We supply household appliances to a large retail chain, which sells them under its own label and reopens terms with us every year. We need a robot vacuum cleaner that also wipes the floor, for homes with hard floors and short-pile carpet.

1. Volume is 50,000 a year. Motors, battery cells, plugs and small switches must be common types, so that we can change supplier between yearly talks.
2. The body is at most 375 mm across and 90 mm high, to pass between and under furniture. Sweeping bristles may reach farther. Mass is at most 3.2 kg with an empty water tank.
3. It travels at 0.25 m/s or more, in straight rows, and crosses door sills of 12 mm.
4. Suction is at least 2,000 Pa with the inlet sealed.
5. It holds at least 300 ml of dust and 200 ml of water. Users empty and fill it without tools.
6. It vacuums and wipes in one pass, and leaves no puddle when it stands still.
7. It sweeps at least 5 mm past the side of its body, to reach skirting boards.
8. It runs for two hours on one charge at the lowest setting.
9. It never drives off a stair, in sunlight either, and stops its drives when lifted. It notices furniture at the front or either flank at 5 N or less.
10. It uses our charging dock. The dock's two sprung contacts are 68 mm apart and 48 mm behind the robot's nose, and rise to 12 mm above the floor. Its beacon is infrared at 38 kHz. The adapter gives 19 V and 0.6 A, and its 5.5 x 2.1 mm plug must also fit the robot directly.
11. It starts from the robot or from a phone.
12. Users clear hair from the brushes without tools, and change the battery with a screwdriver.
13. It must pass IEC 60335-2-2, and its battery IEC 62133.

---

X is forward, Y left and Z up, from the floor under the centre.

**Loads, and a body under 90 mm**

1. *Load cases.* I budget 2.8 kg dry and 3.04 kg with 240 ml of water, or 30 N. The cases are carpet, a sill, the whole weight on one wheel, and a bump at 0.3 m/s: ½ × 3.04 × 0.3² = 0.14 J.

2. *No turret.* The body is 335 mm round and 78 high. A laser turret adds about 20 mm and would break the 90 mm limit. Heading is to come from a gyroscope on the main board, not in the model yet, and distance from the wheel encoders.

3. *Weight ahead of the axle.* The axle is at x -8. The battery lies at x 35 to 102, the bin in the middle, the blower behind it, and the tank in the rear rim. The estimated centre of mass is 16 mm ahead of the axle when dry. Water sits about 128 mm behind the axle, so a full tank leaves (2.8 × 16 - 0.24 × 128) / 3.04 = 5 mm, and about 1 N on the caster. A bin drawer at the rear loses: it would compete with the tank for the rim and put the blower in the dirt's way.

**Dirt and air**

4. *Roller and throat.* A 39.2 mm roller of bristles and rubber flaps reaches 0.6 mm into the floor and throws dirt into a 14.5 x 64 mm throat. The bin stands directly behind it. Air leaves through a mesh and a pleated filter, a duct, the blower and slots in both flanks. Foam seals each joint from the throat to the blower, because the mouldings scatter more than a hard joint allows.

5. *Bin.* Its inside is about 420 ml. Filter, inlet chimney and finger wells take some 80, which leaves about 340 ml. It lifts out under the lid.

6. *Two side brushes.* They sit at (88, ±106) with a 69 mm reach, so the tips sweep to y 175, 7 mm past the body. One brush would serve one wall only.

**Wheels that drop, in 68 mm of headroom**

7. *Swing arms.* The tyre's top is at z 65 and the ceiling at 68, so no vertical slide with a spring above the wheel fits. Each gear case instead swings about its motor's axis, 54 mm ahead of the axle, and drops the wheel 27 mm through 30°. The spring is stretched 28 mm at 0.376 N/mm, which is 10.5 N. On a 35 mm lever it presses the wheel down with 10.5 × 35 / 54 = 7 N. At full drop about 2.5 N is left.

8. *Torque.*
   - Wheels: carpet drag of 0.15 × 30 N plus cloth drag of 0.5 × 3 N is 6 N, or 0.10 N·m a wheel. The drive is rated at 0.11, at 87 rpm through 64:1. A square 12 mm sill needs 14.4 N × 25 mm = 0.36 N·m, against a peak of 0.5.
   - Wheel teeth at that peak: 500 / 16.8 = 30 N, and 30 / (4.5 × 0.7 × 0.35) = 27 MPa in PA6.
   - Wheel bushes: the wheel's centre is 9 mm inboard of the nearer of two bushes 12.1 apart. With 30 N on one wheel that bush carries 52 N, or 1.6 MPa.
   - Roller: 0.04 N·m at 1,200 rpm is 5 W, from a 7 W motor through 6.9:1.
   - Side brushes: 0.035 N·m at 150 rpm is 0.55 W, from 1.5 W through 38:1.

9. *Sills.* Two skids, 4.5 mm above the floor, lift the nose and leave the caster about half its radius to climb. The bumper's underside is at z 18.

**Stairs, furniture and the dock**

10. *Drop sensors.* One looks down at the nose and one ahead of each wheel. Their light is pulsed and daylight subtracted; a blinded sensor reports a drop. A switch behind each arm's lever stops the drives when the wheel hangs.

11. *Bumper.* It slides 4 mm, or swings 1.15° about its far hook when a flank is hit. Two springs preload it with 1.4 N. Ribs then meet the frame, three of them on a straight push, so the switches don't take the blow.

12. *Dock.* Brass plates of 20 x 18 mm at (122, ±34) tolerate about 9 mm of misalignment. Four receivers behind the window find the beacon.

**Water that stays put**

13. *Air, not water, is pumped.* A wick keeps wetting a parked cloth, and a water pump needs a wet coupling at every removal. Here a small pump pushes air through a check valve into the sealed tank, and three duckbill valves let water out. Troughs lead it to six holes at the cloth's front edge. The mop holder floats ±1.5 mm, pressed down by two 1 N springs and its own weight.

**Power and leads**

14. *Battery.* Four 18650 cells give 14.4 V × 2.6 Ah = 37.4 Wh: 2.7 h at an estimated 14 W on the lowest setting, and 64 minutes at the 35 W estimated for full suction.

15. *Leads.* Rear leads run along the right wheel housing. Charging sockets have three ways with the middle one empty, so a charging lead fits no motor's socket. Leads to the top shell lie in loops, so that it can be lifted and unplugged.

**Making, at 50,000 a year**

- Housings: injection moulded, mostly with 2 to 3 mm walls and 1° draft. The chassis is PC-ABS V0, around battery and charger; top shell, lid, bumper and gear cases are PC-ABS; most other inner parts are ABS. Flank openings need slides, and most snap hooks get windows under their barbs instead.
- Gears: moulded in acetal and PA6. Grooves and dimples in the mating parts clear the gate marks.
- Tyres: TPE moulded over ABS hubs. Brush hubs: TPE over the tufts.
- Gaskets, pads and cloth: die-cut.
- Springs: coiled stainless wire. Charging plates: stamped brass, nickel plated.
- Bought: 370 and 500-size motors, blower with driver, air pump, battery, push latch, filter, valves, bushes, pins and screws.

**Assembly**

1. Fit plates, drop sensors, caster and switch panel to the chassis.
2. Lay in the wheel arms, close the housings over them and hook the springs.
3. Fit the roller unit; build the side gearboxes in place.
4. Fit duct, blower, pump, ejectors, main board and bin.
5. Build lid, deck, keys and two boards onto the top shell, plug in its leads, and drive eight screws from below.
6. Add bumper, battery, door, roller guard, brushes, tank and mop.

Service: the roller guard unsnaps and the caster pulls out by hand. One screw frees each side brush. Four free the battery door, once the roller guard, which overlaps its rear edge, is off.

**Check against the brief**

1. Common parts: met for motors, cells and plugs, missed for the small switches and the blower. The detector switches with 4 mm of stroke and the blower with its own driver are harder to source twice. Common lever microswitches must replace the first: a lever has to be found that bears the 3.2 mm by which the bumper pushes it, and the switches' seats at bumper and wheel arms worked out to suit. A second maker's blower must fit the same duct; its inlet, ears and plug have to be compared.
2. Size: met, 337 mm over the buffer strip and 78 high. Mass: 2.8 kg by estimate, to be weighed.
3. Speed: met at 14.4 V, 0.3 m/s, but missed on a pack drained to 12 V, where 0.296 × 12 / 14.4 is just under 0.25. A faster wheel motor or an earlier cut-off, which costs running time, has to be worked out. Rows: to be tested, once the gyroscope is in. Sills: torque suffices, but a square 12 mm edge asks for a grip of 1.2 from the tyre; to be tested. Friction alone seldom gives that, so bars run across the whole tread, with gaps of 4.1 mm to catch the edge. It needs 3.1 mm to sink to their bottom, 1.5 mm deep; staggered rows of blocks would keep a straight edge out.
4. Suction: the blower is rated at 2,200 Pa; to be tested through the seals.
5. Capacity: water met, 240 ml. No tools: met, as the lid, the bin cover's hooks, the tank's latch and its plug open by hand. Dust: missed. It has about 340 ml of room, but only some 200 of it lies below the inlet chimney's top, and what lies higher can fall back when the blower stops. For 300 ml the chimney needs a flap that the air lifts, at some cost in suction, and that falls shut with the blower off. The flap's seat has to be worked out, as the chimney's wall is only 1.4 mm thick, and its cost in suction measured.
6. One pass: met on hard floor. Carpet: open, as the wet cloth stays down on it. A lift for the mop holder must be designed, or the buyer asked whether users may unsnap it first. No puddle: to be tested, as it rests on the duckbills.
7. Sweep: met, 7 mm.
8. Two hours: to be tested. The pack gives 14.4 × 2.6 × 0.8 / 14 = 2.1 h when aged to 80%, if the measured draw bears out the 14 W. Cells of 2 Ah would leave 3% when new, and miss it when aged.
9. Stairs: to be tested. Nothing looks down at the rear, so it may only back over floor it has just crossed, and the side brushes' tufts pass under two of the sensors, which must not take them for floor. So the controller stops the wheels at one reading without floor, lets them turn only while both brushes do, and slows them when one drags: at full speed one of three tufts passes every 0.13 s, or 40 mm, and the wheels are 78 mm behind, which leaves 38 mm to brake in. Lifting: both arms drop onto their switches; to be tested. Bumps: about 2 N plus the switches' own force at the front; front and flanks to be tested.
10. Dock and plug: contact positions and jack met. Height met: the plates, at z 9.1, press the contacts down 2.9 mm. Adapter met: charging takes 0.5 A × 16.8 V = 8.4 W, plus losses, of its 11.4 W. Docking to be tested.
11. Starting: met on the robot, by its buttons. From a phone: missed, until the app for the Wi-Fi radio is written.
12. Hair: roller and caster met. Side brushes: missed for hair wound under the hub, since removal takes a screwdriver; the rest is cleared in place. A snap fit that a hand pulls off must replace the screw, and hold on carpet. It has to be worked out within the 4 mm of the gear's square, and its grip found by trial. Battery: met.
13. Standards: to be tested.

Other weak spots: 1 N on the caster with a full tank makes the nose light, so two heels protect the tank's valves. The wheel gear cases are sealed only by a flat joint.

The model that follows doesn't have the gyroscope, the lever microswitches, the second blower, the chimney's flap and the side brushes' snap fit yet. All of them hold up its release, and so do the phone's app, the speed on a drained pack and the wet cloth on carpet.

design.py (build123d, millimetres) builds the pieces and their assembly, and ends with product, the parts list, where each made piece names the folder of its shop programs. Its other words: bodies: what moves as one, the first standing still; joins: how the copies of a body hold; joints: a tree, each at 0 in the pose drawn; stops: copies that meet at the end of a range; couples: gears, screws, belts and cables; followers: pushed along until they touch; rolls: how it runs on the floor; springs: their two ends; cables: drawn only; order: each copy with the way it comes from, and how far; show: about six seconds of the product at work; along: threaded on before the wire is fixed; bends: pressed aside as the other moves; limbs: a latch, tab or flap that bends as part of its piece; yearly: how many are made in a year; spec: the ratings, loads, sizes and flows of such a product; drives: what moves each axis; tools: tool points with their payload. Part 1 of 4:

FILE: design.py
"""X forward, Y left, Z up, from the floor under the centre."""

from functools import cache
from math import acos, asin, copysign, cos, degrees, pi, radians, sin, sqrt, tan

from build123d import *


def polar(r, angle, at=(0, 0)):
    return at[0] + r * cos(radians(angle)), at[1] + r * sin(radians(angle))


def both_sides(*points):
    return [(x, side * y) for x, y in points for side in (1, -1)]


# Moulding and screws
WALL, THIN, DRAFT = 3.0, 2.0, 1.0
SHUT_OFF, BARB_WINDOW = 3, (-0.4, 1.5)  # the lean of edges at which steel shuts on steel; the window under a snap hook's barb
SMALL, LARGE = 2.2, 2.9  # thread-forming screws
PILOT, CLEAR, BOSS = {SMALL: 1.7, LARGE: 2.3}, {SMALL: 2.5, LARGE: 3.2}, {SMALL: 4.8, LARGE: 6.2}
BOARD, FOAM, FOAM_GAP, SEAL, SEAL_GAP = 1.6, 4.5, 3, 2, 1.4

# Rim
RADIUS, HEIGHT = 167.5, 78
SKIRT_Z, BEVEL_Z, RIDGE_Z, DECK_Z = 20, 66, 74, 71
BEVEL_R, RIDGE_R, RIDGE_IN, GROOVE_R, BLEND = 166.7, 155, 149, 146.5, 1.5
KNEE_Z = BEVEL_Z - 1.3  # the bevel's foot on the inside
SHELL_END, BUMPER_END, GAP_SLANT = -7, 3, 26
GRILLE_X, GRILLE_Z, SLOTS, SLOT_PITCH, SLOT, GRILLE_SINK = (-101, -65.5), 26, 8, 4.5, 2, 0.4
RECESS_ANGLE, RECESS_W, RECESS_TOP = -102.7, 41, 40.5
WINDOW_X, WINDOW_Z, WINDOW_CORNER, BUFFER_Z, REBATE = 26, (45, 60), 4, 32, 0.9

# Lid, front deck and tongue: one shallow dome
DOME_R, DOME_RISE = 142.5, 3
SEAM_X, SEAM = 64, 1
TONGUE_R, RIM_R, NOTCH_R = 32, 34.5, 35.5
BUTTON_X, BUTTON_D, BUTTON_RIM = (64.5, 87), 17.5, 77.1
LAMP_X, LAMP_D = 117.5, 4.4
HINGE_X, HINGE_Z, HINGE_Y, LID_OPENS = 73.5, 73, 56.5, 100
NECK_R, NECK_T, NECK_W, STUB_D, STUB_L, TAIL = 10, 3.6, 28, 3.6, 3, 16.6
HINGE_W = NECK_W + 2 * NECK_T
NECK_END = polar(NECK_R + NECK_T, 318, (HINGE_X, HINGE_Z))
MAGNET_AT, MAGNET_D, MAGNET_H, MAGNET_Z = (-122, 0), 6, 2, DECK_Z + 0.2
PUSH_LATCH, PUSH_POP, LID_PRESS = (10, 30), 12, 0.35  # the latch's diameter, length and stroke, and the degrees that release it
LID_SINK = round((HINGE_X + DOME_R) * tan(radians(LID_PRESS)), 1)
PUSH_Z = MAGNET_Z - LID_SINK - 0.2
DECK_SCREWS, DECK_CUP_Z = both_sides((72, 84), (88, 98), (118, 47)), 65
KEY_Y, KEY_ARM_Z, SPRUE_AT = 23, 72, (22, 0, 74.4)
KEY_SCREWS = both_sides((sum(BUTTON_X) / 2, KEY_Y), (108, KEY_Y))
KEY_BOARD, KEY_BOARD_Z, KEY_STEM_Z = (56, 123, -28, 28), 61, 67.9

# Chassis, and the top shell's frame behind the bumper
BASE_Z, BASE_R, FRAME_R = 9.5, 153, 157
FLOOR_Z, CEILING_Z = BASE_Z + WALL, DECK_Z - WALL
TOWERS, TOWER_Z = both_sides((112, 62), (-36, 94), (-60, 130), (-92, 88)), 47
BAY, BAY_TOP = (34.5, 102.5, -38, 38), 33.5
DOOR_SCREWS, DOOR_EAR_Z = both_sides((49, 45), (92, 45)), 15
LEAD_HOLE, PAD_Y = (44, 84, -20, 20), 27
PLATES, PLATE_SIZE, PLATE_T, TAB_W = both_sides((122, 34)), (20, 18), 0.4, 5
TAB_X, TAB_FOLD = PLATE_SIZE[0] / 2 + 1, 3
TAB_H = WALL + PLATE_T + TAB_FOLD - (2 - pi / 2) * 1.5 * PLATE_T
MAIN_BOARD, MAIN_BOARD_Z, MAIN_SCREWS = (20, 116, -47, 47), 42, both_sides((40, 22), (90, 13))
DROPS, DROP_SIZE, DROP_NOSE, DROP_Z, FILM = [(147.2, 0), *both_sides((69.6, 122.5))], (9.4, 23.6), (7.4, 12), 16, 0.5
DROP_HOLES, DROP_EYES = both_sides((0, 9.4)), both_sides((0, 2.4))
SKID_Y, SKID_Z, SKID_TOP, KEEL_X = 21, 4.5, 17, -42
HEEL_X, HEEL_Y, HEEL_Z = -148, 14, 6.7
GUIDES_X, LEADS_Y, LEADS_Z = (-12, 4), -99.5, 53.5
PANEL_R, PANEL_WING, ROCKER_X, JACK_X = 158.8, 23.5, -7, 11.5

# Sockets on the main board: x, y, angle and ways. The flat ones open toward angle - 90, the battery's under the board.
# Jack and plates have three ways, the middle one empty, so that a charging lead fits no motor's socket
PLUG_H, SWITCH_PLUG_H, FLAT_PLUG = 8, 16.5, (5, 2.5)  # JST PH and VH as mated; a flat plug's reach from its socket's middle, and its wires' height
UPRIGHT_SOCKETS = {
    "roller": (25, 22, 90, 2), "keys": (25, 0, 90, 5), "fan": (25, -17, 90, 4), "pump": (25, -29, 90, 2),
    "main switch": (33, -41, 0, 2), "jack": (43, -40, 90, 3), "left wheel": (51, 36, 90, 8), "right wheel": (51, -36, 270, 8),
}
FLAT_SOCKETS = {
    "battery": (52, 0, 90, 5), "sensors": (111, 20, 90, 13), "front drop": (111, -2, 90, 4), "plates": (111, -13, 90, 3),
    **{f"{name} {lead}": (x, side * 42.5, 90 + 90 * side, ways) for side, name in ((1, "left"), (-1, "right")) for lead, x, ways in (("brush", 93, 2), ("drop", 103, 4))},
}
SOCKETS = UPRIGHT_SOCKETS | FLAT_SOCKETS
KEY_SOCKET_X, SENSOR_SOCKET = KEY_BOARD[0] + 0.5, (133, 14)

# Bumper
TRAVEL, SWING, SWING_TRAVEL, HOOK_PLAY, PUSHER_GAP = 4, 1.15, 1.6, 0.6, 0.8  # a knock on a flank swings it about the far hook
STOPS_Y, STOP_Z, STRIP_R = (-125, -70, 0, 70, 125), (30, 42), 160.5
# Infrared pairs (angle on the board, line of sight, and the span in y of their openings), then the dock beacon's receivers; each also mirrored
EYES = [(9, 9, (19, 32)), (20, 20, (47.5, 62)), (36, 36, (86, 103)), (56, 78, (123, 145))]
BEACON_EYES = [(1.8, 1.8, (1, 9)), (45, 45, (109.5, 121))]
FRAME_WINDOWS = [(0, 10), (17.4, 33.6), (45.9, 63.6), (84.4, 116), (121.4, 143)]
RECEIVER_Z, FIN_Z, EMITTER_Z, FIN_R, FIN_X = (45.3, 50.2), (51.7, 52.9), (54.4, 59.7), 151.5, 71
FRONT_BOARD, FRONT_BOARD_Z = (132.5, 152.5, 60), 53.4
FRONT_SCREWS = [polar(138.5, a) for a in (-49, 0, 49)]
BUMP_X, BUMP_Y = 129.5, 70
RETURN_Y, RETURN_Z, RETURN_X, RETURN_D = 52, 35, (130, 154.5), 6
STRIP_SCREW_R, STRIP_ANGLES, STRIP_SLOT, STRIP_T, STRIP_BOSS_Z = 162.8, (41, -41, 76, -76), 4.6, 2, 28
STRIP_SCREWS = [polar(STRIP_SCREW_R, a) for a in STRIP_ANGLES]
HOOK_Y, GUIDE_X, GUIDE_Y = (72, 82), (22, 32), 148.5
SWING_X = sqrt((FRAME_R - WALL) ** 2 - (sum(HOOK_Y) / 2) ** 2)
SWITCH, SWITCH_HOLES, PLUNGER, PLUNGER_D = (6.5, 12.8, 5.8), 6.5, 4.5, 2.4
BUMP_Z = FRONT_BOARD_Z - SWITCH[2] / 2

# Spur gears: (module, driver's teeth, driven teeth), from the output back to the motor. Teeth and pins run in PAO grease
SHIFT, BACKLASH, PIN_D, PIN_L, PINION_L = 0.3, 0.16, 2, 14, 4
PIN_SEAT = PIN_D - 0.02  # as tight as the plastic bears; pins and bushes are shut in at both ends
GATE_R, CORNER_GATE, GATE_ROOM = 2.4, 2.75, (1.6, 0.5)  # radii of the gates on a gear's face and on a shaft's square or hexagon; width and depth of the room for a vestige
WHEEL_TRAIN = [(0.7, 12, 48), (0.6, 12, 48), (0.5, 12, 48)]
SIDE_TRAIN = [(0.5, 13, 48), (0.5, 13, 40), (0.5, 12, 40)]
ROLLER_TRAIN = [(0.7, 24, 25), (0.7, 12, 24), (0.5, 12, 40)]  # 22 N on the teeth at the motor's stall: 24 MPa
WHEEL_AXES, SIDE_AXES, ROLLER_AXES = ([sum(m * (a + b) / 2 for m, a, b in train[:k]) for k in range(4)] for train in (WHEEL_TRAIN, SIDE_TRAIN, ROLLER_TRAIN))
MOTOR_D, MOTOR_L, FLAT_MOTOR_D, FLAT_MOTOR_L, MOTOR_HOLES, MOTOR_BOSS, SHAFT_D = 24.4, 30.8, 32, 19.5, 17, 6.5, 2
WHEEL_GEAR_Z, SIDE_GEAR_Z, ROLLER_GEAR_Z = (2.2, 6.7), (2.7, 5.7), (3.2, 6.4, 10.9)
CASE_DEPTH, SIDE_DEPTH, NOSE_R, PILOT_L = 11.1, 13.1, 13.8, 2.5

# Wheel modules
WHEEL_D, WHEEL_W, TRACK, RIM_D, TREADS, TREAD_GAP, ARCH_WALL = 65, 15, 229, 57, 20, 2.2, 1.6
AXLE_X = -8  # behind the centre of mass, with a full tank too
AXLE_Z, PIVOT_Z, ARM_Y, ARM_R, DROP = WHEEL_D / 2, 28, 123.5, 20.5, 30
WHEEL_AT = TRACK / 2 - ARM_Y
ARM_TILT = degrees(asin((AXLE_Z - PIVOT_Z) / WHEEL_AXES[3]))
PIVOT_X = AXLE_X + WHEEL_AXES[3] * cos(radians(ARM_TILT))
ARM_SCREWS = both_sides((45, 14.8), (-15.5, 15.5))
JOURNAL_D, TRUNNION_D, BUSH, HEX = 28, 8, (8, 11, 4), 6.6
WELL = [(AXLE_X + x, y) for x, y in ((-37.5, 103), (72, 103), (72, 137), (67, 141.5), (-21.5, 141.5), (-37.5, 127))]
WELL_SCREWS, ROOF_Z = [(AXLE_X + x, y) for x, y in ((-42.5, 118), (5, 146), (76.8, 105.5))], 56.8
LEVER, LEVER_LEAN, SPRING_Y, SPRING_D, ANCHOR_X = 36.5, DROP / 2, 132.9, 7, AXLE_X - 4
SPRING_X = ANCHOR_X - 4.5  # each hook goes round the far side of its post
HOOK_X, HOOK_Z = polar(LEVER, 90 - LEVER_LEAN, (PIVOT_X, PIVOT_Z))
LIFT_SWITCH = (PIVOT_X - 11.5, 115)  # behind the lever, which reaches it when the wheel has dropped 23 of its 27

# Caster
CASTER_X, CASTER_R, CASTER_ROOF, CASTER_TOP, TRAIL, CASTER_WHEEL, STEM_D = 122, 17, 26.5, 40, 6, (17, 12), 4
FORK_Z, FORK_TOP, FORK_BORE = 19.5, 25.4, 2.97

# Side brushes
BRUSH_AT, BRUSH_R, BRUSH_POSE, BRUSH_Z = (88, 106), 69, {1: 54, -1: -25.5}, 6.2
SIDE_ANGLE, SIDE_R, SIDE_SCREWS = 255, 14.7, [*both_sides((16, 18.3)), (61.5, 0)]
BRUSH_SQUARE, HUB_Z, SQUARE_Z, BRUSH_SLOPE = 6, (2, 8.8), 4.8, 7  # the slope would take the tips 3 under the floor

# Main roller, whose bristles reach 0.6 into the floor
ROLLER_X, ROLLER_D, TUBE_D, TUBE_L, TWIST, SQUARE = 4, 39.2, 18, 152, 35, 5
ROLLER_Z, ARCH_R, ARCH_Y, OPENING = ROLLER_D / 2 - 0.6, 21, 82, 28.2
DRIVE_Y, DRIVE_ANGLE, DRIVE_R, DRIVE_EARS, DRIVE_SCREW, SLOT_W = 84.5, 51, 11.9, both_sides((18, 16.5)), (58.7, 0), 14
ROLLER_BUSH, ROLLER_BUSH_Z, ROLLER_PIN_Z = (10, 13, 4), 1.5, 1
ROLLER_SCREWS = both_sides((36.5, 46.5), (-20, 90))
GUARD_Z, GUARD_WINDOW, CATCH_Z = 5, 16.5, 19
GUARD_CATCHES = [((ROLLER_X + way * OPENING, y), 90 - 90 * way) for way, at in ((1, 62), (-1, 55)) for y in (at, -at)]
THROAT, THROAT_PAD, SLOPE = (-21, -6.5, -32, 32), (-23.7, -2.5, -36.5, 36.5), 49.2  # the pad lies at z = x + SLOPE

# Bin, filter, duct and blower
BIN_X, BIN_Y, BIN_TOP, BIN_STEP, BIN_WALL, BIN_LEAN, BIN_HOOK = (-64, 14), 80, 70, 50, 2.4, 4, 14
BIN_SLOPE, BIN_RIM, FINGER_WELLS_Y = SLOPE + FOAM_GAP * sqrt(2), BIN_TOP - SEAL_GAP, 47
BIN_CORNER, BIN_LUG, BIN_WINDOW = 1.5 * BIN_WALL, (26, 1), -0.7  # the outside radius; a lug's length and height; the inner edge of the window over a barb
MOUTH_Y, MOUTH_Z, MOUTH = -38, 39, (56, 36)
FILTER_X, FILTER_W, FILTER_PACK = -48.5, 68, (64, 50, 8)
BIN_OPENING, COLLAR_Z = (BIN_X[0] - 5, BIN_X[1] + 1, -BIN_Y - 3.2, BIN_Y + 3.2), 53
DUCT = [(-67, -76), (-67, 52), (-95, 71), (-104.5, 71), (-105.5, 56), (-120, 45), (-135, 10), (-131, 1), (-92, -40), (-92, -76)]
DUCT_Z, HOOD_Z, DUCT_EAR_Z, DUCT_SCREWS = 30, 64, 18.5, [(-78, -79.5), (-79, 64.5), (-114, -22)]
DUCT_SOCKET, DUCT_HOLE = 5.7, 2.8  # over the chassis's bosses and round the screws, with room for both mouldings' scatter
FAN_AT, FAN_R, FAN_INLET, FAN_Z, FAN_EAR_Z = (-99, 30), 29, 28, DUCT_Z + FOAM_GAP, 39
FAN_EARS = [polar(34.5, a, FAN_AT) for a in (90, 215, 310)]

# Water tank and mop
TANK_Y, TANK_TOP, LATCH_W, LATCH_Z = 128.2, 60, 58, 47
TANK_X, TANK_R, TANK_Z = -100, 140, FLOOR_Z
LATCH_TOP, LATCH_LEAF, LATCH_FLOOR, LATCH_BENDS = TANK_TOP - 0.2, 1.2, 56.8, 6
LATCH_FOOT, LATCH_SEAT = (-TANK_R - 5.5, -TANK_R - 1.5, -9, 9), LATCH_FLOOR - 0.5
FILLER_ANGLE, FILLER_D, AIR_Y, AIR_Z, AIR_D = 140, 10, -105, 51, 6
FILLER_AT = polar(153.5, FILLER_ANGLE)
OUTLET_R, OUTLET_D = 156.5, 4
OUTLETS = [polar(OUTLET_R, a) for a in (150, 180, 210)]
PUMP_AT, PUMP_D, SLEEVE, HOSE = (-65, AIR_Y), 15.5, (20, 2.4, 14), (6, 1.15, 25)  # diameter, wall, length
PUMP_Z, HOSE_X = FLOOR_Z + 1, TANK_X + WALL + 2
EJECTOR_Y, EJECTOR_D, EJECT, EJECTOR_FLANGE, EJECTOR_SPRING_L = 122.5, 4.6, 7, 1.5, 16
EJECTOR_X = TANK_X - (AIR_Z - SKIRT_Z) * tan(radians(DRAFT))
EJECTOR_SPRING_X = TANK_X + 0.1 + WALL + EJECT + EJECTOR_FLANGE
EJECTOR_POST_X = EJECTOR_SPRING_X + EJECTOR_SPRING_L
CLOTH_R, CLOTH_T = 164.5, 3
MOP_X, MOP_Y, MOP_TOP, MOP_FLOAT = -72, 126, CLOTH_T + THIN, 1.5
SKI_L, SKI_Z, GUTTER_X, GUTTER_W, TROUGH_Z = 13, 0.8, -80, 5, (4.4, 6)
MOP_CATCHES, MOP_SPRINGS, MOP_SPRING_D = both_sides((-86, 116)), both_sides((-114, 62)), 10.6
MOP_HOOKS = [*((at, 10, 1.6) for at in MOP_CATCHES), *(((x, y + copysign(0.8, y)), 5.6, 2) for x, y in MOP_SPRINGS)]  # ledge, width, thickness
DRIPS = [(GUTTER_X, OUTLETS[0][1] * (k - 2.5) / 2) for k in range(6)]


# Sketches and features that the mouldings share

def polygon(points, inset=0, r=0):
    area = sum(a[0] * b[1] - a[1] * b[0] for a, b in zip(points, [*points[1:], points[0]]))
    with BuildSketch() as sketch:
        Polygon(*(points if area > 0 else points[::-1]), align=None)
        if inset:
            offset(amount=-inset, kind=Kind.INTERSECTION)
        if r:
            fillet(sketch.vertices(), r)
    return sketch.sketch


def rect(x0, x1, y0, y1, inset=0, r=0):
    x0, x1, y0, y1 = min(x0, x1) + inset, max(x0, x1) - inset, min(y0, y1) + inset, max(y0, y1) - inset
    return polygon([(x0, y0), (x1, y0), (x1, y1), (x0, y1)], r=r)


def pads(w, h, *points, r=0):
    with BuildSketch() as sketch:
        with Locations(*points or [(0, 0)]):
            RectangleRounded(w, h, r) if r else Rectangle(w, h)
    return sketch.sketch


def discs(d, *points):
    with BuildSketch() as sketch:
        with Locations(*points or [(0, 0)]):
            Circle(d / 2)
    return sketch.sketch


def sector(r0, r1, start, end):
    with BuildSketch() as sketch:
        with BuildLine():
            inner, outer = (CenterArc((0, 0), r, start, end - start) for r in (r0, r1))
            Line(inner @ 0, outer @ 0)
            Line(inner @ 1, outer @ 1)
        make_face()
    return sketch.sketch


def oval(r0, r1, length, *ears):
    """Two circles and their tangents; ears are (diameter, points)."""
    a = degrees(acos((r0 - r1) / length))
    with BuildSketch() as sketch:
        with BuildLine():
            ThreePointArc(polar(r0, a), (-r0, 0), polar(r0, -a))
            Line(polar(r0, -a), polar(r1, -a, (length, 0)))
            ThreePointArc(polar(r1, -a, (length, 0)), (length + r1, 0), polar(r1, a, (length, 0)))
            Line(polar(r1, a, (length, 0)), polar(r0, a))
        make_face()
        for d, points in ears:
            for x, y in points:
                with Locations((x, y)):
                    Circle(d / 2)
                with Locations((x, y / 2) if y else ((x + length) / 2, 0)):
                    Rectangle(*((d, abs(y)) if y else (x - length, d)))
    return sketch.sketch


def saddle(d, at, depth):
    """A U-shaped seat for a round part; it opens upward by depth, or downward if that is negative."""
    (x, z), r, flare = at, d / 2, abs(depth) * tan(radians(DRAFT))
    with BuildSketch() as sketch:
        with BuildLine():
            seat = ThreePointArc((x - r, z), (x, z - r * depth / abs(depth)), (x + r, z))
            Polyline(seat @ 1, (x + r + flare, z + depth), (x - r - flare, z + depth), seat @ 0)
        make_face()
    return sketch.sketch


def prisms(sketch, z0, z1, draft=DRAFT, on=Plane.XY):
    """Extrudes a sketch from z0, where it has its size, to z1; a positive draft narrows it on the way."""
    start, solids = on.offset(z0), []
    way = start.z_dir * (1 if z1 > z0 else -1)
    for face in sketch.faces():
        solid = Solid.extrude(start * face, way * abs(z1 - z0))
        walls = [f for f in solid.faces() if abs(f.normal_at().dot(way)) < 0.5]
        solids.append(solid.draft(walls, Plane(start.origin, z_dir=way), draft) if draft else solid)
    return solids


def pull(sketch, z0, z1, draft=DRAFT, mode=Mode.ADD, on=Plane.XY):
    add(prisms(sketch, z0, z1, draft, on), mode=mode)


def cut(sketch, z0, z1, draft=0, on=Plane.XY):
    pull(sketch, z0, z1, draft, Mode.SUBTRACT, on)


def across(sketch, y0, y1, mode=Mode.ADD):
    """Extrudes a side view (x, z) from y0 to y1."""
    pull(sketch, -y0, -y1, 0, mode, Plane.XZ)


def spin(profile, start=0, end=360, mode=Mode.ADD):
    """Revolves a profile (r, z) about Z."""
    sketch = polygon(profile) if isinstance(profile, list) else profile
    revolve(Rot(0, 0, start) * (Plane.XZ * sketch), Axis.Z, end - start, mode=mode)


def turned(profile, start=0, end=360):
    with BuildPart() as part:
        spin(profile, start, end)
    return part.part


def edges_at(body, *heights):
    """The edges that lie flat at these heights."""
    return body.edges().filter_by(lambda edge: any(all(abs((edge @ t).Z - z) < 0.01 for t in (0, 0.5, 1)) for z in heights))


def pull_round(sketch, z0, z1, draft, z, r, mode=Mode.ADD):
    """Extrudes a sketch, and rounds the edges of its end at z."""
    with BuildPart(mode=Mode.PRIVATE) as body:
        pull(sketch, z0, z1, draft)
        fillet(edges_at(body, z), r)
    add(body.part, mode=mode)


def round_all_but(body, z, r):
    """Rounds a body's edges, but for those of its open face at z."""
    fillet(body.edges() - edges_at(body, z), r)


def rooted(solid, r=THIN / 2, z=FLOOR_Z, way=-1):
    """A wall or post with a rounded root, on a patch of the floor under z (way -1) or of the ceiling over it."""
    size = solid.bounding_box()
    with BuildPart() as wall:
        add(solid)
        pull(rect(size.min.X, size.max.X, size.min.Y, size.max.Y, inset=-r - 0.5), z, z + way, 0)
        fillet(wall.faces().filter_by(Plane.XY).sort_by(Axis.Z)[1].inner_wires()[0].edges(), r)
    return wall.part


def pilots(points, mouth, floor, screw, on=Plane.XY):
    cut(discs(PILOT[screw] + 0.1, *points), mouth, floor, 0.6, on)


def bosses(points, tip, root, screw, floor=None):
    pull(discs(BOSS[screw], *points), tip, root, -0.8)
    pilots(points, tip, root if floor is None else floor, screw)


def catch(at, angle, root, ledge, width=10, thick=1.4, plate=WALL):
    """A snap hook on a plate whose top is at root; its barb points along angle, over a ledge at that point.
    The barb's 45 degree ramp holds 6 to 9 N, and lets go when a hand pulls."""
    place = Location(at, angle)
    with BuildPart() as hook:
        across(polygon([(-0.4 - thick, root - 1), (-0.4, root - 1), (-0.08, ledge - 0.08), (0.6, ledge + 0.6), (0.6, ledge + 1), (-0.6, ledge + 3), (-thick, ledge + 3)]), -6, 6)
        pull(pads(8, width), root - 1, ledge + 3, SHUT_OFF, Mode.INTERSECT)
    cut(place * rect(*BARB_WINDOW, -width / 2 - 0.3, width / 2 + 0.3), root - plate, root)
    add(place * hook.part)


def teeth(module, count, shift):
    """An involute spur gear of 20 degrees, a tooth on +X."""
    involute = lambda a: tan(a) - a
    pitch, pressure = module * count / 2, radians(20)
    base, tip, root = pitch * cos(pressure), pitch + module * (1 + shift), pitch - module * (1.25 - shift)
    half = lambda r: degrees((pi / 2 + 2 * shift * tan(pressure) - BACKLASH / 2) / count + involute(pressure) - involute(acos(min(base / r, 1))))
    foot = base if base - root > 0.4 * module else root
    with BuildSketch() as sketch:
        with BuildLine():
            for k in range(count):
                a = 360 * k / count
                for way in (1, -1):
                    ThreePointArc(*(polar(r, a + way * half(r)) for r in (foot, (foot + tip) / 2, tip)))
                Line(polar(tip, a - half(tip)), polar(tip, a + half(tip)))
                Polyline(*dict.fromkeys(polar(r, b) for r, b in ((foot, a + half(foot)), (root, a + half(foot)), (root, a + 360 / count - half(foot)), (foot, a + 360 / count - half(foot)))))
        make_face()
    return sketch.sketch


def skin_r(z):
    return RADIUS - (RADIUS - BEVEL_R) * (z - SKIRT_Z) / (BEVEL_Z - SKIRT_Z)


def skin_band(z0, z1, inner, outer, flare=0):
    """A profile that lies between two offsets of the side wall."""
    return [(skin_r(z0) + inner, z0 + flare), (skin_r(z0) + outer, z0 - flare), (skin_r(z1) + outer, z1 + flare), (skin_r(z1) + inner, z1 - flare)]


def beyond_gap(end, way):
    """All that lies ahead of (way 1) or behind (way -1) one side of the bumper's slanted end gaps."""
    edge = [(end + (RADIUS - y) * tan(radians(GAP_SLANT)), y) for y in (180, 140)]
    return polygon([(200 * way, 180), *edge, *((x, -y) for x, y in edge[::-1]), (200 * way, -180)])


def dome_z(r):
    sphere = (DOME_R ** 2 + DOME_RISE ** 2) / (2 * DOME_RISE)
    return HEIGHT - sphere + sqrt(sphere ** 2 - r ** 2)


def dome(wall=0):
    """The profile of the dome, or of the room under it."""
    edge, foot = DOME_R - wall, DECK_Z - bool(wall)
    with BuildSketch() as sketch:
        with BuildLine():
            crown = ThreePointArc(*((r, dome_z(r) - wall) for r in (0, edge / 2, edge - 0.1)))
            Polyline(crown @ 1, (edge, foot), (0, foot), crown @ 0)
        make_face()
        fillet(sketch.vertices().sort_by(Axis.X)[-2], 0.4 if wall else 0.8)
    return sketch.sketch


def dome_bosses(points, tip):
    """Screw bosses under the dome, cored to its wall."""
    for point in points:
        skin = dome_z(Vector(point).length)
        bosses([point], tip, skin - 1, SMALL, skin - THIN - 0.2)


def tongue(r):
    with BuildSketch() as sketch:
        with Locations((SEAM_X + 60, 0)):
            SlotCenterToCenter(120, 2 * r)
    return sketch.sketch


def crescent(inset=0, r=0):
    """The water tank's plan."""
    with BuildSketch() as sketch:
        Circle(RADIUS - inset)
        Circle(TANK_R + inset, mode=Mode.SUBTRACT)
        add(rect(-200, TANK_X - inset, inset - TANK_Y, TANK_Y - inset), mode=Mode.INTERSECT)
        if r:
            fillet(sketch.vertices(), r)
    return sketch.sketch


def tub(inset=0):
    """The chassis's outer body: as wide as the frame in front, and flared out to the shell behind."""
    with BuildPart() as body:
        z = BASE_Z + inset
        spin([(0, z), (BASE_R - 0.65 * inset, z), (FRAME_R - 1.05 * inset, SKIRT_Z), (0, SKIRT_Z)])
        if inset:
            fillet(edges_at(body, z), inset / 2)
        with BuildPart() as flare:
            spin([(140, z), (BASE_R - 0.5 - inset / 2, z), (RADIUS - WALL - 0.1 - 1.6 * inset, SKIRT_Z), (140, SKIRT_Z)], 80, 280)
            if inset:
                fillet(edges_at(flare, z).sort_by(SortBy.LENGTH)[-1], inset / 2)
            pull(rect(-200, SHELL_END - inset, -200, 200), SKIRT_Z + 1, 0, mode=Mode.INTERSECT)
    return body.part


def well(side, inset=0):
    return polygon([(x, side * y) for x, y in WELL], inset)


def arm_saddles(side):
    """The bores in which a swing arm's two journals turn."""
    return [solid for d, y in ((JOURNAL_D, 101), (TRUNNION_D, 137)) for solid in prisms(discs(d + 0.25, (PIVOT_X, PIVOT_Z)), -side * y, -side * (y + 6), 0, Plane.XZ)]


def roller_opening(grow=0):
    x0, x1, y = ROLLER_X - OPENING, ROLLER_X + OPENING, DRIVE_Y + 0.5
    return polygon([(x0, -y), (x1, -y), (x1, y + 15.7), (-10, y + 15.7), (-10, y), (x0, y)], -grow)


def hook_notches():
    """Where the lower strip's hooks and guides pass through the chassis's rim and under the frame, with room to slide and swing."""
    return [shape for side in (1, -1) for shape in (rect(121.5, 160, side * (HOOK_Y[0] - HOOK_PLAY), side * (HOOK_Y[1] + HOOK_PLAY)), rect(GUIDE_X[0] - TRAVEL - 2.5, GUIDE_X[1] + 2.5, side * (GUIDE_Y - TRAVEL), side * 170))]


# Where the units sit

def arm_place(side):
    return Plane((AXLE_X, side * ARM_Y, AXLE_Z), (cos(radians(ARM_TILT)), 0, -sin(radians(ARM_TILT))), (0, side, 0)).location


def side_place(side):
    return Location((BRUSH_AT[0], side * BRUSH_AT[1], FLOOR_Z), (0, 0, side * SIDE_ANGLE))


def spots(place, points):
    return [tuple((place * Pos(*p)).position)[:2] for p in points]


DRIVE_PLACE = Plane((ROLLER_X, DRIVE_Y, ROLLER_Z), (cos(radians(DRIVE_ANGLE)), 0, sin(radians(DRIVE_ANGLE))), (0, 1, 0)).location
PANEL_PLACE = Rot(0, 0, RECESS_ANGLE) * Plane.YZ.location * Pos(0, (SKIRT_Z + RECESS_TOP) / 2, PANEL_R)
FILLER_PLACE = Location(FILLER_AT, FILLER_ANGLE + 90)
DROP_PLACES = [Pos(*at) for at in DROPS]
DROP_SCREWS = [point for place in DROP_PLACES for point in spots(place, DROP_HOLES)]
BUMP_SCREWS = both_sides(*((BUMP_X - SWITCH[0] / 2, BUMP_Y + way * SWITCH_HOLES / 2) for way in (1, -1)))
BUMP_PADS = {side: [(BUMP_X - SWITCH[0] - 2.2, side * BUMP_Y + y) for y in (-3, 3)] for side in (1, -1)}
LIFT_SCREWS = [(LIFT_SWITCH[0] - SWITCH[0] / 2, LIFT_SWITCH[1] + way * SWITCH_HOLES / 2) for way in (1, -1)]


# The outside

def rim(*inner):
    """The rim's profile: side wall, bevel and ridge with blended edges, closed by the inner points."""
    with BuildSketch() as sketch:
        add(polygon([(RADIUS, SKIRT_Z), (BEVEL_R, BEVEL_Z), (RIDGE_R, RIDGE_Z), (RIDGE_IN, RIDGE_Z), *inner]))
        fillet([v for v in sketch.vertices() if v.Y in (KNEE_Z, BEVEL_Z, RIDGE_Z)], BLEND)
    return sketch.sketch


def room_profile(foot, *corners):
    """From the skirt up to the ceiling, round blended corners."""
    with BuildSketch() as sketch:
        add(polygon([(0, SKIRT_Z), (foot, SKIRT_Z), *corners, (0, CEILING_Z)]))
        fillet([v for v in sketch.vertices() if v.X > 0 and v.Y > SKIRT_Z], BLEND)
    return sketch.sketch


def shell_room():
    with BuildPart() as room:
        spin(room_profile(RADIUS - WALL, (BEVEL_R - WALL, KNEE_Z), (RIDGE_R - 0.8, RIDGE_Z - WALL), (RIDGE_IN + 1.2, RIDGE_Z - WALL), (GROOVE_R + 1.2, CEILING_Z)))
        pull(beyond_gap(SHELL_END - WALL, -1), SKIRT_Z, HEIGHT, 0.6, Mode.INTERSECT)
        spin(room_profile(FRAME_R - WALL, (FRAME_R - WALL - 0.7, BEVEL_Z - 1.7), (RIDGE_IN - 0.9, CEILING_Z)))
    return room.part


def shell_openings():
    """For the tank and the switch panel, and in the frame for the bumper's hooks."""
    plans = [(rect(-200, TANK_X, -TANK_Y - 0.5, TANK_Y + 0.5), TANK_TOP + 0.5), (Rot(0, 0, RECESS_ANGLE) * pads(20, RECESS_W + 0.6, (RADIUS, 0)), RECESS_TOP),
             *((notch, SKIRT_Z + 0.25) for notch in hook_notches())]
    return [solid for plan, top in plans for solid in prisms(plan, SKIRT_Z, top)]


def grille_slots(side):
    with BuildPart() as slots:
        for k in range(SLOTS):
            z = GRILLE_Z + k * SLOT_PITCH
            spin(skin_band(z - SLOT / 2, z + SLOT / 2, -WALL - 0.5, 2, 0.15), side * 120 - 15, side * 120 + 15)
        pull(rect(*GRILLE_X, SKIRT_Z, BEVEL_Z), -side * 160, -side * 120, mode=Mode.INTERSECT, on=Plane.XZ)
    return slots.solids()


def grille_field(side):
    """The shallow field with round corners in which the slots lie."""
    with BuildPart() as field:
        spin(skin_band(SKIRT_Z, BEVEL_Z, -GRILLE_SINK, 2), side * 120 - 15, side * 120 + 15)
        across(rect(*GRILLE_X, GRILLE_Z - SLOT / 2, GRILLE_Z + (SLOTS - 1) * SLOT_PITCH + SLOT / 2, inset=-1.4, r=2.5), side * 120, side * 160, Mode.INTERSECT)
    return field.part


def wall_windows(r, spans, z0, z1):
    """Openings along X, each between two y and mirrored, through a wall whose middle is at radius r."""
    both = [span for y0, y1 in spans for span in ([(y0, y1), (-y0, -y1)] if y0 else [(-y1, y1)])]
    wall_x = lambda r, y: sqrt(r ** 2 - y ** 2)
    return [solid for span in both for near, far in [sorted(map(abs, span))] for solid in prisms(rect(*span, z0, z1), wall_x(r + WALL, near) + 1, wall_x(r - WALL, far) - 1, 0.6, Plane.YZ)]


def frame_windows():
    """For the sensors, and for the bumper's pushers and springs."""
    return [*wall_windows(FRAME_R - 2, FRAME_WINDOWS, *WINDOW_Z), *prisms(pads(7, 7, *((side * BUMP_Y, BUMP_Z) for side in (1, -1))), 150, 133, on=Plane.YZ),
            *prisms(pads(9, 9, *((side * RETURN_Y, RETURN_Z) for side in (1, -1))), 156, 140, on=Plane.YZ)]


def bin_opening():
    return prisms(rect(*BIN_OPENING, r=2), COLLAR_Z, DECK_Z, -0.5)


def collar_gaps():
    """The bin's collar is cut away over the duct and blower, and over the roller's gear case."""
    return [solid for plan in (rect(-80, BIN_X[0] + 0.5, -90, 90), rect(5.5, 20, 69.5, 90)) for solid in prisms(plan, COLLAR_Z, CEILING_Z - 2.5, SHUT_OFF)]


FRAME = [(0, SKIRT_Z), (FRAME_R, SKIRT_Z), (FRAME_R - 0.8, BEVEL_Z), (RIDGE_IN, DECK_Z), (0, DECK_Z)]


def make_top_shell():
    with BuildPart() as shell:
        # Rear rim with its ridge and bevel, and the smaller frame that the bumper hides
        spin(rim((GROOVE_R, DECK_Z), (0, DECK_Z), (0, SKIRT_Z)))
        pull(beyond_gap(SHELL_END, -1), SKIRT_Z, HEIGHT, 0.6, Mode.INTERSECT)
        spin(FRAME)
        pull(pads(2.4, 4, *both_sides((2, FRAME_R - 0.3))), SKIRT_Z, BEVEL_Z - 1, 0.6)  # a rib in each end gap
        add(shell_room(), mode=Mode.SUBTRACT)
        add(shell_openings(), mode=Mode.SUBTRACT)
        for side in (1, -1):
            add([grille_field(side), *grille_slots(side)], mode=Mode.SUBTRACT)
        add(frame_windows(), mode=Mode.SUBTRACT)
        # Bin opening with its collar, ribs that keep the tank, its nipple and its ejectors down, and room for the wheel arches
        with BuildPart():
            add(rooted(prisms(rect(*BIN_OPENING, inset=-2.4, r=4), CEILING_Z, COLLAR_Z)[0], 1.2, CEILING_Z, 1))
            add(collar_gaps(), mode=Mode.SUBTRACT)
        add(bin_opening(), mode=Mode.SUBTRACT)
        pull(pads(20, 1.4, *both_sides((-116, 75))), TANK_TOP + 0.3, RIDGE_Z - 4, -DRAFT)
        pull(pads(1.4, 5, (TANK_X + 2, AIR_Y)), AIR_Z + 3.2, DECK_Z - 0.5, -0.5)
        for x, root in ((TANK_X + 2, DECK_Z - 0.5), (EJECTOR_POST_X + 1, CEILING_Z + 0.5)):
            pull(pads(1.4, EJECTOR_D - 0.2, *both_sides((x, EJECTOR_Y))), AIR_Z + EJECTOR_D / 2 + 0.2, root, -0.5)
        cut(pads(22, 26, *both_sides((AXLE_X, TRACK / 2 + 0.5)), r=2), CEILING_Z, CEILING_Z + 1, 10)
        # Hinge saddles and slots, a channel into which the lid's rim is pressed, the push latch's sleeve, and seats for the front deck
        for side in (1, -1):
            pull(pads(9, HINGE_W + 2 * STUB_L + 0.6, (HINGE_X, side * HINGE_Y)), DECK_Z, HINGE_Z + 0.8)
            cut(rect(HINGE_X - NECK_R - NECK_T - 0.4, NECK_END[0] + 0.5, side * (HINGE_Y - HINGE_W / 2 - 0.15), side * (HINGE_Y + HINGE_W / 2 + 0.15)), CEILING_Z, HEIGHT, -DRAFT)
            across(saddle(STUB_D + 0.25, (HINGE_X, HINGE_Z), 3), side * RIM_R, side * (2 * HINGE_Y - RIM_R), Mode.SUBTRACT)
        cut(sector(DOME_R - 10, GROOVE_R - 2, 63, 297), DECK_Z, DECK_Z - LID_SINK, 10)
        pull(discs(PUSH_LATCH[0] + 4.6, MAGNET_AT), CEILING_Z - 10, CEILING_Z, -DRAFT)
        cut(discs(PUSH_LATCH[0] + 2.3, MAGNET_AT), PUSH_Z - 1, DECK_Z, -DRAFT)
        cut(discs(PUSH_LATCH[0] - 0.08, MAGNET_AT), CEILING_Z - 10, DECK_Z)
        pull(discs(9, *DECK_SCREWS), DECK_CUP_Z - THIN, CEILING_Z, -DRAFT)
        cut(discs(5.2, *DECK_SCREWS), DECK_CUP_Z, DECK_Z, -DRAFT)
        cut(discs(CLEAR[SMALL], *DECK_SCREWS), DECK_CUP_Z, DECK_CUP_Z - THIN)
        # Collars and holes for the key board
        pull(discs(8.2, *KEY_SCREWS), KEY_BOARD_Z + BOARD, CEILING_Z, -DRAFT)
        cut(discs(5.2, *KEY_SCREWS), KEY_BOARD_Z + BOARD, DECK_Z, -DRAFT)
        cut(discs(4.5, *((x, 0) for x in (*BUTTON_X, LAMP_X))), CEILING_Z, DECK_Z)
        # Bosses for the chassis and the sensor board, and the sprue's stub under the lid
        bosses(TOWERS, TOWER_Z, CEILING_Z, LARGE)
        bosses(FRONT_SCREWS + BUMP_SCREWS, FRONT_BOARD_Z + BOARD, CEILING_Z, SMALL)
        pull(discs(4.4, SPRUE_AT[:2]), DECK_Z, SPRUE_AT[2], 2)
    return shell.part


def ahead_of_lid():
    with BuildPart() as room:
        pull(rect(SEAM_X - SEAM / 2, 150, -150, 150), DECK_Z, HEIGHT, 0)
        pull(discs(2 * NOTCH_R, (SEAM_X, 0)), DECK_Z, HEIGHT, 0)
    return room.part


def neck_slab(side, width):
    return prisms(pads(40, width, (HINGE_X, side * HINGE_Y)), HINGE_Z + 3, HINGE_Z - 20, SHUT_OFF)


def make_lid():
    hinge, outer, ceiling = Pos(HINGE_X, HINGE_Z), NECK_R + NECK_T, CEILING_Z - HINGE_Z
    shut = hinge * Rot(0, 0, LID_OPENS)  # tail and cheek are drawn as they stand with the lid open
    tail = [(0.9 - outer, ceiling), (-TAIL, ceiling), (0.4 - TAIL, ceiling - 1.7), polar(outer, 318 - LID_OPENS)]
    with BuildSketch() as neck:
        add(hinge * sector(NECK_R, outer, 180, 318))
        add(hinge * polygon([(-outer, 0), (-NECK_R, 0), (-NECK_R, 3), (-outer - 0.1, 3)]))
        add(shut * polygon([(-NECK_R, ceiling), *tail[1:]]))
    with BuildSketch() as cheek:
        add(shut * polygon([polar(STUB_D / 2 - 0.1, 95), polar(outer, 181), *tail, polar(STUB_D / 2 - 0.1, -55)]))
        add(discs(STUB_D, (HINGE_X, HINGE_Z)))
    with BuildPart() as lid:
        spin(dome())
        spin(dome(WALL), mode=Mode.SUBTRACT)
        add(ahead_of_lid(), mode=Mode.SUBTRACT)
        # Goosenecks: two cheeks with stubs carry each, and its tail stops under the top shell
        for side in (1, -1):
            span = side * RIM_R, side * (2 * HINGE_Y - RIM_R)
            with BuildPart():
                across(neck.sketch, *span)
                add(neck_slab(side, NECK_W), mode=Mode.INTERSECT)
            with BuildPart():
                across(cheek.sketch, *span)
                add(neck_slab(side, HINGE_W), mode=Mode.INTERSECT)
                across(discs(STUB_D, (HINGE_X, HINGE_Z)), *(side * HINGE_Y + way * (HINGE_W / 2 + STUB_L) for way in (1, -1)))
                add(neck_slab(side, NECK_W), mode=Mode.SUBTRACT)
        # Magnet seat, and ribs that keep the bin down
        pull(discs(MAGNET_D + 2.8, MAGNET_AT), MAGNET_Z, RIDGE_Z + 0.5, -DRAFT)
        cut(discs(MAGNET_D + 0.1, MAGNET_AT), MAGNET_Z, MAGNET_Z + MAGNET_H)
        pull(pads(24, 1.2, *both_sides((BIN_X[1] - 16, 68))), BIN_TOP + BIN_WALL + 0.6, HEIGHT - 2, -DRAFT)
    return lid.part


def behind_deck():
    with BuildPart() as room:
        pull(rect(-10, SEAM_X + SEAM / 2, -150, 150), DECK_Z, HEIGHT, -4)
        cut(discs(2 * RIM_R - 0.1, (SEAM_X, 0)), DECK_Z, HEIGHT, DRAFT)
    return room.part


def make_front_deck():
    with BuildPart() as deck:
        spin(dome(), -90, 90)
        with BuildPart(mode=Mode.SUBTRACT):
            spin(dome(THIN), -90, 90)
            cut(tongue(RIM_R), DECK_Z - 1, HEIGHT, -DRAFT)
        add(behind_deck(), mode=Mode.SUBTRACT)
        cut(tongue(TONGUE_R + 0.2), DECK_Z, HEIGHT, -DRAFT)
        dome_bosses(DECK_SCREWS, DECK_CUP_Z)
        cut(pads(7, HINGE_W + 2 * STUB_L + 0.6, *both_sides((HINGE_X, HINGE_Y))), DECK_Z, HINGE_Z + STUB_D / 2 + 0.2, 2)  # keeps the lid's stubs in their saddles
    return deck.part


def make_tongue():
    with BuildPart() as panel:
        spin(dome(), -90, 90)
        pull(tongue(TONGUE_R), DECK_Z, HEIGHT, mode=Mode.INTERSECT)
        with BuildPart(mode=Mode.SUBTRACT) as room:
            spin(Pos(0, -THIN) * dome(), -90, 90)
            pull(tongue(TONGUE_R - 1.6) & discs(2 * (DOME_R - THIN)), DECK_Z - 1, HEIGHT, mode=Mode.INTERSECT)
            round_all_but(room, DECK_Z - 1, 0.8)
        cut(discs(BUTTON_D + 0.4, *((x, 0) for x in BUTTON_X)), DECK_Z, HEIGHT)
        cut(discs(LAMP_D + 0.2, (LAMP_X, 0)), DECK_Z, HEIGHT)
        dome_bosses(KEY_SCREWS, KEY_BOARD_Z + BOARD + 0.05)
    return panel.part


def make_keypad():
    r, bar = BUTTON_D / 2, [(x, y) for x, y in KEY_SCREWS if y > 0]
    with BuildSketch() as cap:
        with BuildLine():
            crown = RadiusArc((0, HEIGHT), (r - 0.1, BUTTON_RIM), ((r - 0.1) ** 2 + (HEIGHT - BUTTON_RIM) ** 2) / (2 * (HEIGHT - BUTTON_RIM)))
            Polyline(crown @ 1, (r, KEY_ARM_Z), (r - 1.3, KEY_ARM_Z), (r - 1.5, BUTTON_RIM - 1.4), (1.4, HEIGHT - 1.8), (1.2, KEY_STEM_Z), (0, KEY_STEM_Z), crown @ 0)
        make_face()
        fillet(cap.vertices().sort_by_distance((r - 1.5, BUTTON_RIM - 1.4))[0], 0.7)
    with BuildPart() as keypad:
        with Locations(*((x, 0) for x in BUTTON_X)):
            add(turned(cap.sketch))
        # Flexing arms, and their bar with rings round two bosses of the tongue
        pull(pads(5, KEY_Y - r, *((x, (KEY_Y + r) / 2 - 0.8) for x in BUTTON_X)), KEY_ARM_Z, KEY_ARM_Z + 1.2, 0)
        pull(rect(BUTTON_X[0] - 2.5, bar[1][0], KEY_Y - 2.5, KEY_Y + 2.5), DECK_Z, KEY_ARM_Z + 1.2, 0)
        for x, y in bar:
            pull(discs(8.6, (x, y)), DECK_Z, KEY_ARM_Z, 0)
            pull(discs(8.6, (x, y)), KEY_ARM_Z, dome_z(Vector(x, y).length + 4.3) - THIN - 0.1, 0)
        cut(discs(5.3, *bar), DECK_Z, HEIGHT, -0.8)
    return keypad.part


def make_light_guide():
    top, flange = dome_z(LAMP_X), dome_z(LAMP_X + 3.5) - THIN - 0.1  # its flange is shut in between top shell and tongue
    with BuildPart() as guide:
        spin([(0, KEY_BOARD_Z + 3.4), (1.4, KEY_BOARD_Z + 3.4), (1.6, DECK_Z), (3.5, DECK_Z), (3.45, flange), (LAMP_D / 2, flange), (LAMP_D / 2, top), (0, top)])
    return guide.part


BUMPER_INSIDE = [(RIDGE_IN - 1.5, DECK_Z + 0.3), (RIDGE_R - 0.8, DECK_Z + 0.1), (BEVEL_R - WALL, KNEE_Z), (RADIUS - WALL, SKIRT_Z)]


def bumper_windows():
    """Emitters look out above the fins, receivers under them."""
    pairs, beacons = ([span for *_, span in eyes] for eyes in (EYES, BEACON_EYES))
    return [*wall_windows(RADIUS - 2, pairs, *EMITTER_Z), *wall_windows(RADIUS - 2, pairs + beacons, *RECEIVER_Z)]


def bumper_ribs():
    """Fins that reach under the sensor board, a blade that parts the two beacon eyes at the nose, and the stops that meet the frame at the ends of slide and swing."""
    with BuildPart() as ribs:
        with BuildPart():
            for *_, (y0, y1) in EYES:
                for side in (1, -1):
                    pull(rect(side * y0, side * y1, *FIN_Z), max(FIN_X, sqrt(max(FIN_R ** 2 - y1 ** 2, 0)) - 1), RADIUS, -0.5, on=Plane.YZ)
            pull(rect(-0.6, 0.6, RECEIVER_Z[0] + 0.7, FIN_Z[1]), FIN_R - 1, RADIUS, -0.5, on=Plane.YZ)
            cut(discs(2 * FIN_R), WINDOW_Z[0], WINDOW_Z[1])
        with BuildPart():
            for y in STOPS_Y:
                pull(rect(y - 0.9, y + 0.9, *STOP_Z), sqrt(FRAME_R ** 2 - y ** 2), sqrt(RADIUS ** 2 - y ** 2), -DRAFT, on=Plane.YZ)
            for end in ((TRAVEL, 0), *both_sides((SWING_TRAVEL, SWING_X * tan(radians(SWING))))):
                add(Pos(*end) * turned(FRAME), mode=Mode.SUBTRACT)
        spin([(0, SKIRT_Z), (RADIUS - WALL + 0.5, SKIRT_Z), (BEVEL_R - WALL + 0.5, BEVEL_Z), (0, BEVEL_Z)], mode=Mode.INTERSECT)
    return ribs.solids()


def make_bumper():
    with BuildPart() as bumper:
        spin(rim((RIDGE_IN - 1.4, DECK_Z + 1.2), *BUMPER_INSIDE), -90, 90)
        pull(beyond_gap(BUMPER_END, 1), SKIRT_Z, HEIGHT, 0.6, Mode.INTERSECT)
        # Ribs, sensor openings, switch pushers, spring seats and screw bosses
        add(bumper_ribs())
        add(bumper_windows(), mode=Mode.SUBTRACT)
        for side in (1, -1):
            wall_x = lambda y: sqrt((RADIUS - WALL + 0.2) ** 2 - y ** 2)
            pull(discs(3.6, (side * BUMP_Y, BUMP_Z)), BUMP_X + PLUNGER + PUSHER_GAP, wall_x(BUMP_Y - 1.9), -DRAFT, on=Plane.YZ)
            pull(discs(RETURN_D + 1, (side * RETURN_Y, RETURN_Z)), RETURN_X[1], wall_x(RETURN_Y - 3.4), -DRAFT, on=Plane.YZ)
            pull(discs(4.4, (side * RETURN_Y, RETURN_Z)), RETURN_X[1], RETURN_X[1] - 5, 4, on=Plane.YZ)
        pull(discs(5.2, *STRIP_SCREWS), SKIRT_Z, STRIP_BOSS_Z, -DRAFT)
        pilots(STRIP_SCREWS, SKIRT_Z, SKIRT_Z + 6, SMALL)
        # Rebate for the window and the buffer strip
        with BuildPart(mode=Mode.SUBTRACT):
            spin(skin_band(BUFFER_Z - 0.2, WINDOW_Z[1] + 0.2, -REBATE, 1, 0.15), -90, 90)
            across(rect(WINDOW_X, 200, 0, WINDOW_Z[1] + 0.5, r=WINDOW_CORNER + 0.2), -200, 200, Mode.INTERSECT)
    return bumper.part


def band_room(z0, z1, draft):
    with BuildPart() as room:
        pull(rect(WINDOW_X + 0.2, 200, -200, 200), z0, z1, draft)
        across(rect(WINDOW_X + 0.1, 210, 0, WINDOW_Z[1] + 0.1, r=WINDOW_CORNER + 0.2), -210, 210, Mode.INTERSECT)
    return room.solids()


def front_band(z0, z1, profile, draft=DRAFT):
    with BuildPart() as band:
        spin(profile, -90, 90)
        add(band_room(z0, z1, draft), mode=Mode.INTERSECT)
    return band.part


def make_window():
    return front_band(*WINDOW_Z, skin_band(*WINDOW_Z, -REBATE + 0.03, 1.1), SHUT_OFF)  # its ends lean for the mould's shut-off


def make_buffer_strip():
    z0, z1 = BUFFER_Z, WINDOW_Z[0] - 0.1
    return front_band(z0, z1, [(skin_r(z0) - REBATE + 0.03, z0), (skin_r(z0) + 2.6, z0), (skin_r(z1) + 2.6, z1 - 2), (skin_r(z1) + 1.1, z1), (skin_r(z1) - REBATE + 0.03, z1)])

def make_lower_strip():
    z, inside = SKIRT_Z - STRIP_T, FRAME_R - WALL
    with BuildPart() as strip:
        pull(sector(150, RADIUS - 1.5, -85, 85), z, SKIRT_Z, 0)
        cut(discs(2 * FRAME_R + 1, (TRAVEL, 0)), z, SKIRT_Z)
        cut(discs(2 * STRIP_R), z, SKIRT_Z)  # room for the swing
        for side in (1, -1):
            pull(rect(*GUIDE_X, side * GUIDE_Y, side * STRIP_R), z, SKIRT_Z, 0)  # under the frame, it keeps the bumper's end down
            with BuildPart():
                spin([(inside - 2.6, z), (RADIUS - 4, z), (RADIUS - 4, SKIRT_Z), (inside, SKIRT_Z), (inside - 0.15, SKIRT_Z + 5), (inside - 1.2, SKIRT_Z + 6), (inside - 2.3, SKIRT_Z + 6)], side * 30 - 10, side * 30 + 10)
                pull(rect(100, 170, side * HOOK_Y[0], side * HOOK_Y[1]), z, SKIRT_Z + 6, mode=Mode.INTERSECT)
        # One round hole locates it; slots take up the mouldings' scatter along the arc, and across the arc it bends
        with BuildSketch(mode=Mode.PRIVATE) as holes:
            add(discs(CLEAR[SMALL], STRIP_SCREWS[0]))
            with Locations(*(Location(at, a + 90) for at, a in zip(STRIP_SCREWS[1:], STRIP_ANGLES[1:]))):
                SlotOverall(STRIP_SLOT, CLEAR[SMALL])
        cut(holes.sketch, z, SKIRT_Z)
    return strip.part


def make_switch_panel():
    w, h = RECESS_W - 0.6, RECESS_TOP - SKIRT_Z - 0.2
    with BuildPart() as panel:
        pull(pads(2 * PANEL_WING, h), 0, THIN, 0)
        pull(pads(w, h), THIN, 7.2)
        pull_round(pads(w - 3, h - 3, r=1), THIN, 8, -2, THIN, 0.8, Mode.SUBTRACT)
        cut(pads(19, 12.8, (ROCKER_X, 0)), 0, THIN)  # KCD1 rocker cut-out
        cut(discs(8.2, (JACK_X, 0)), 0, THIN)  # 5.5 x 2.1 jack, M8
    return panel.part


# The chassis and what it carries directly

def chassis_openings():
    """The wheels' openings, and windows under the springs' pins, whose three free sides lean."""
    back = RETURN_X[0] - 0.15
    with BuildPart() as windows:
        pull(pads(11, 5.2, *both_sides((back, RETURN_Y))), RETURN_Z, BASE_Z, -SHUT_OFF)
        pull(rect(back, FRAME_R, -70, 70), RETURN_Z, BASE_Z, -0.6, Mode.INTERSECT)
    wells = [solid for side in (1, -1) for solid in prisms(well(side, THIN + 0.35), BASE_Z, PIVOT_Z, -DRAFT)]
    return [*wells, *windows.solids()]


def rim_notches():
    return [solid for notch in hook_notches() for solid in prisms(notch, SKIRT_Z, BASE_Z, -0.5)]


def tank_bay():
    with BuildPart() as bay:
        pull(rect(-200, TANK_X + 0.45, -140, 140), BASE_Z, SKIRT_Z + 4, -0.5)
        cut(discs(2 * TANK_R - 0.8), BASE_Z, SKIRT_Z + 4, 0.6)
        cut(discs(2 * BASE_R - 2), BASE_Z, FLOOR_Z, DRAFT)
        fillet(edges_at(bay, FLOOR_Z).filter_by(lambda edge: (edge @ 0.5).length < BASE_R - 2), THIN)
    return bay.part


def stand(sketch, top, draft=DRAFT):
    """Walls or posts on the chassis's floor, which have the sketch's size at their top."""
    add([rooted(solid) for solid in prisms(sketch, top, FLOOR_Z, -draft)])


def skid_slabs(low=0):
    return prisms(pads(120, WALL, *both_sides((110, SKID_Y))), SKIRT_Z, low)
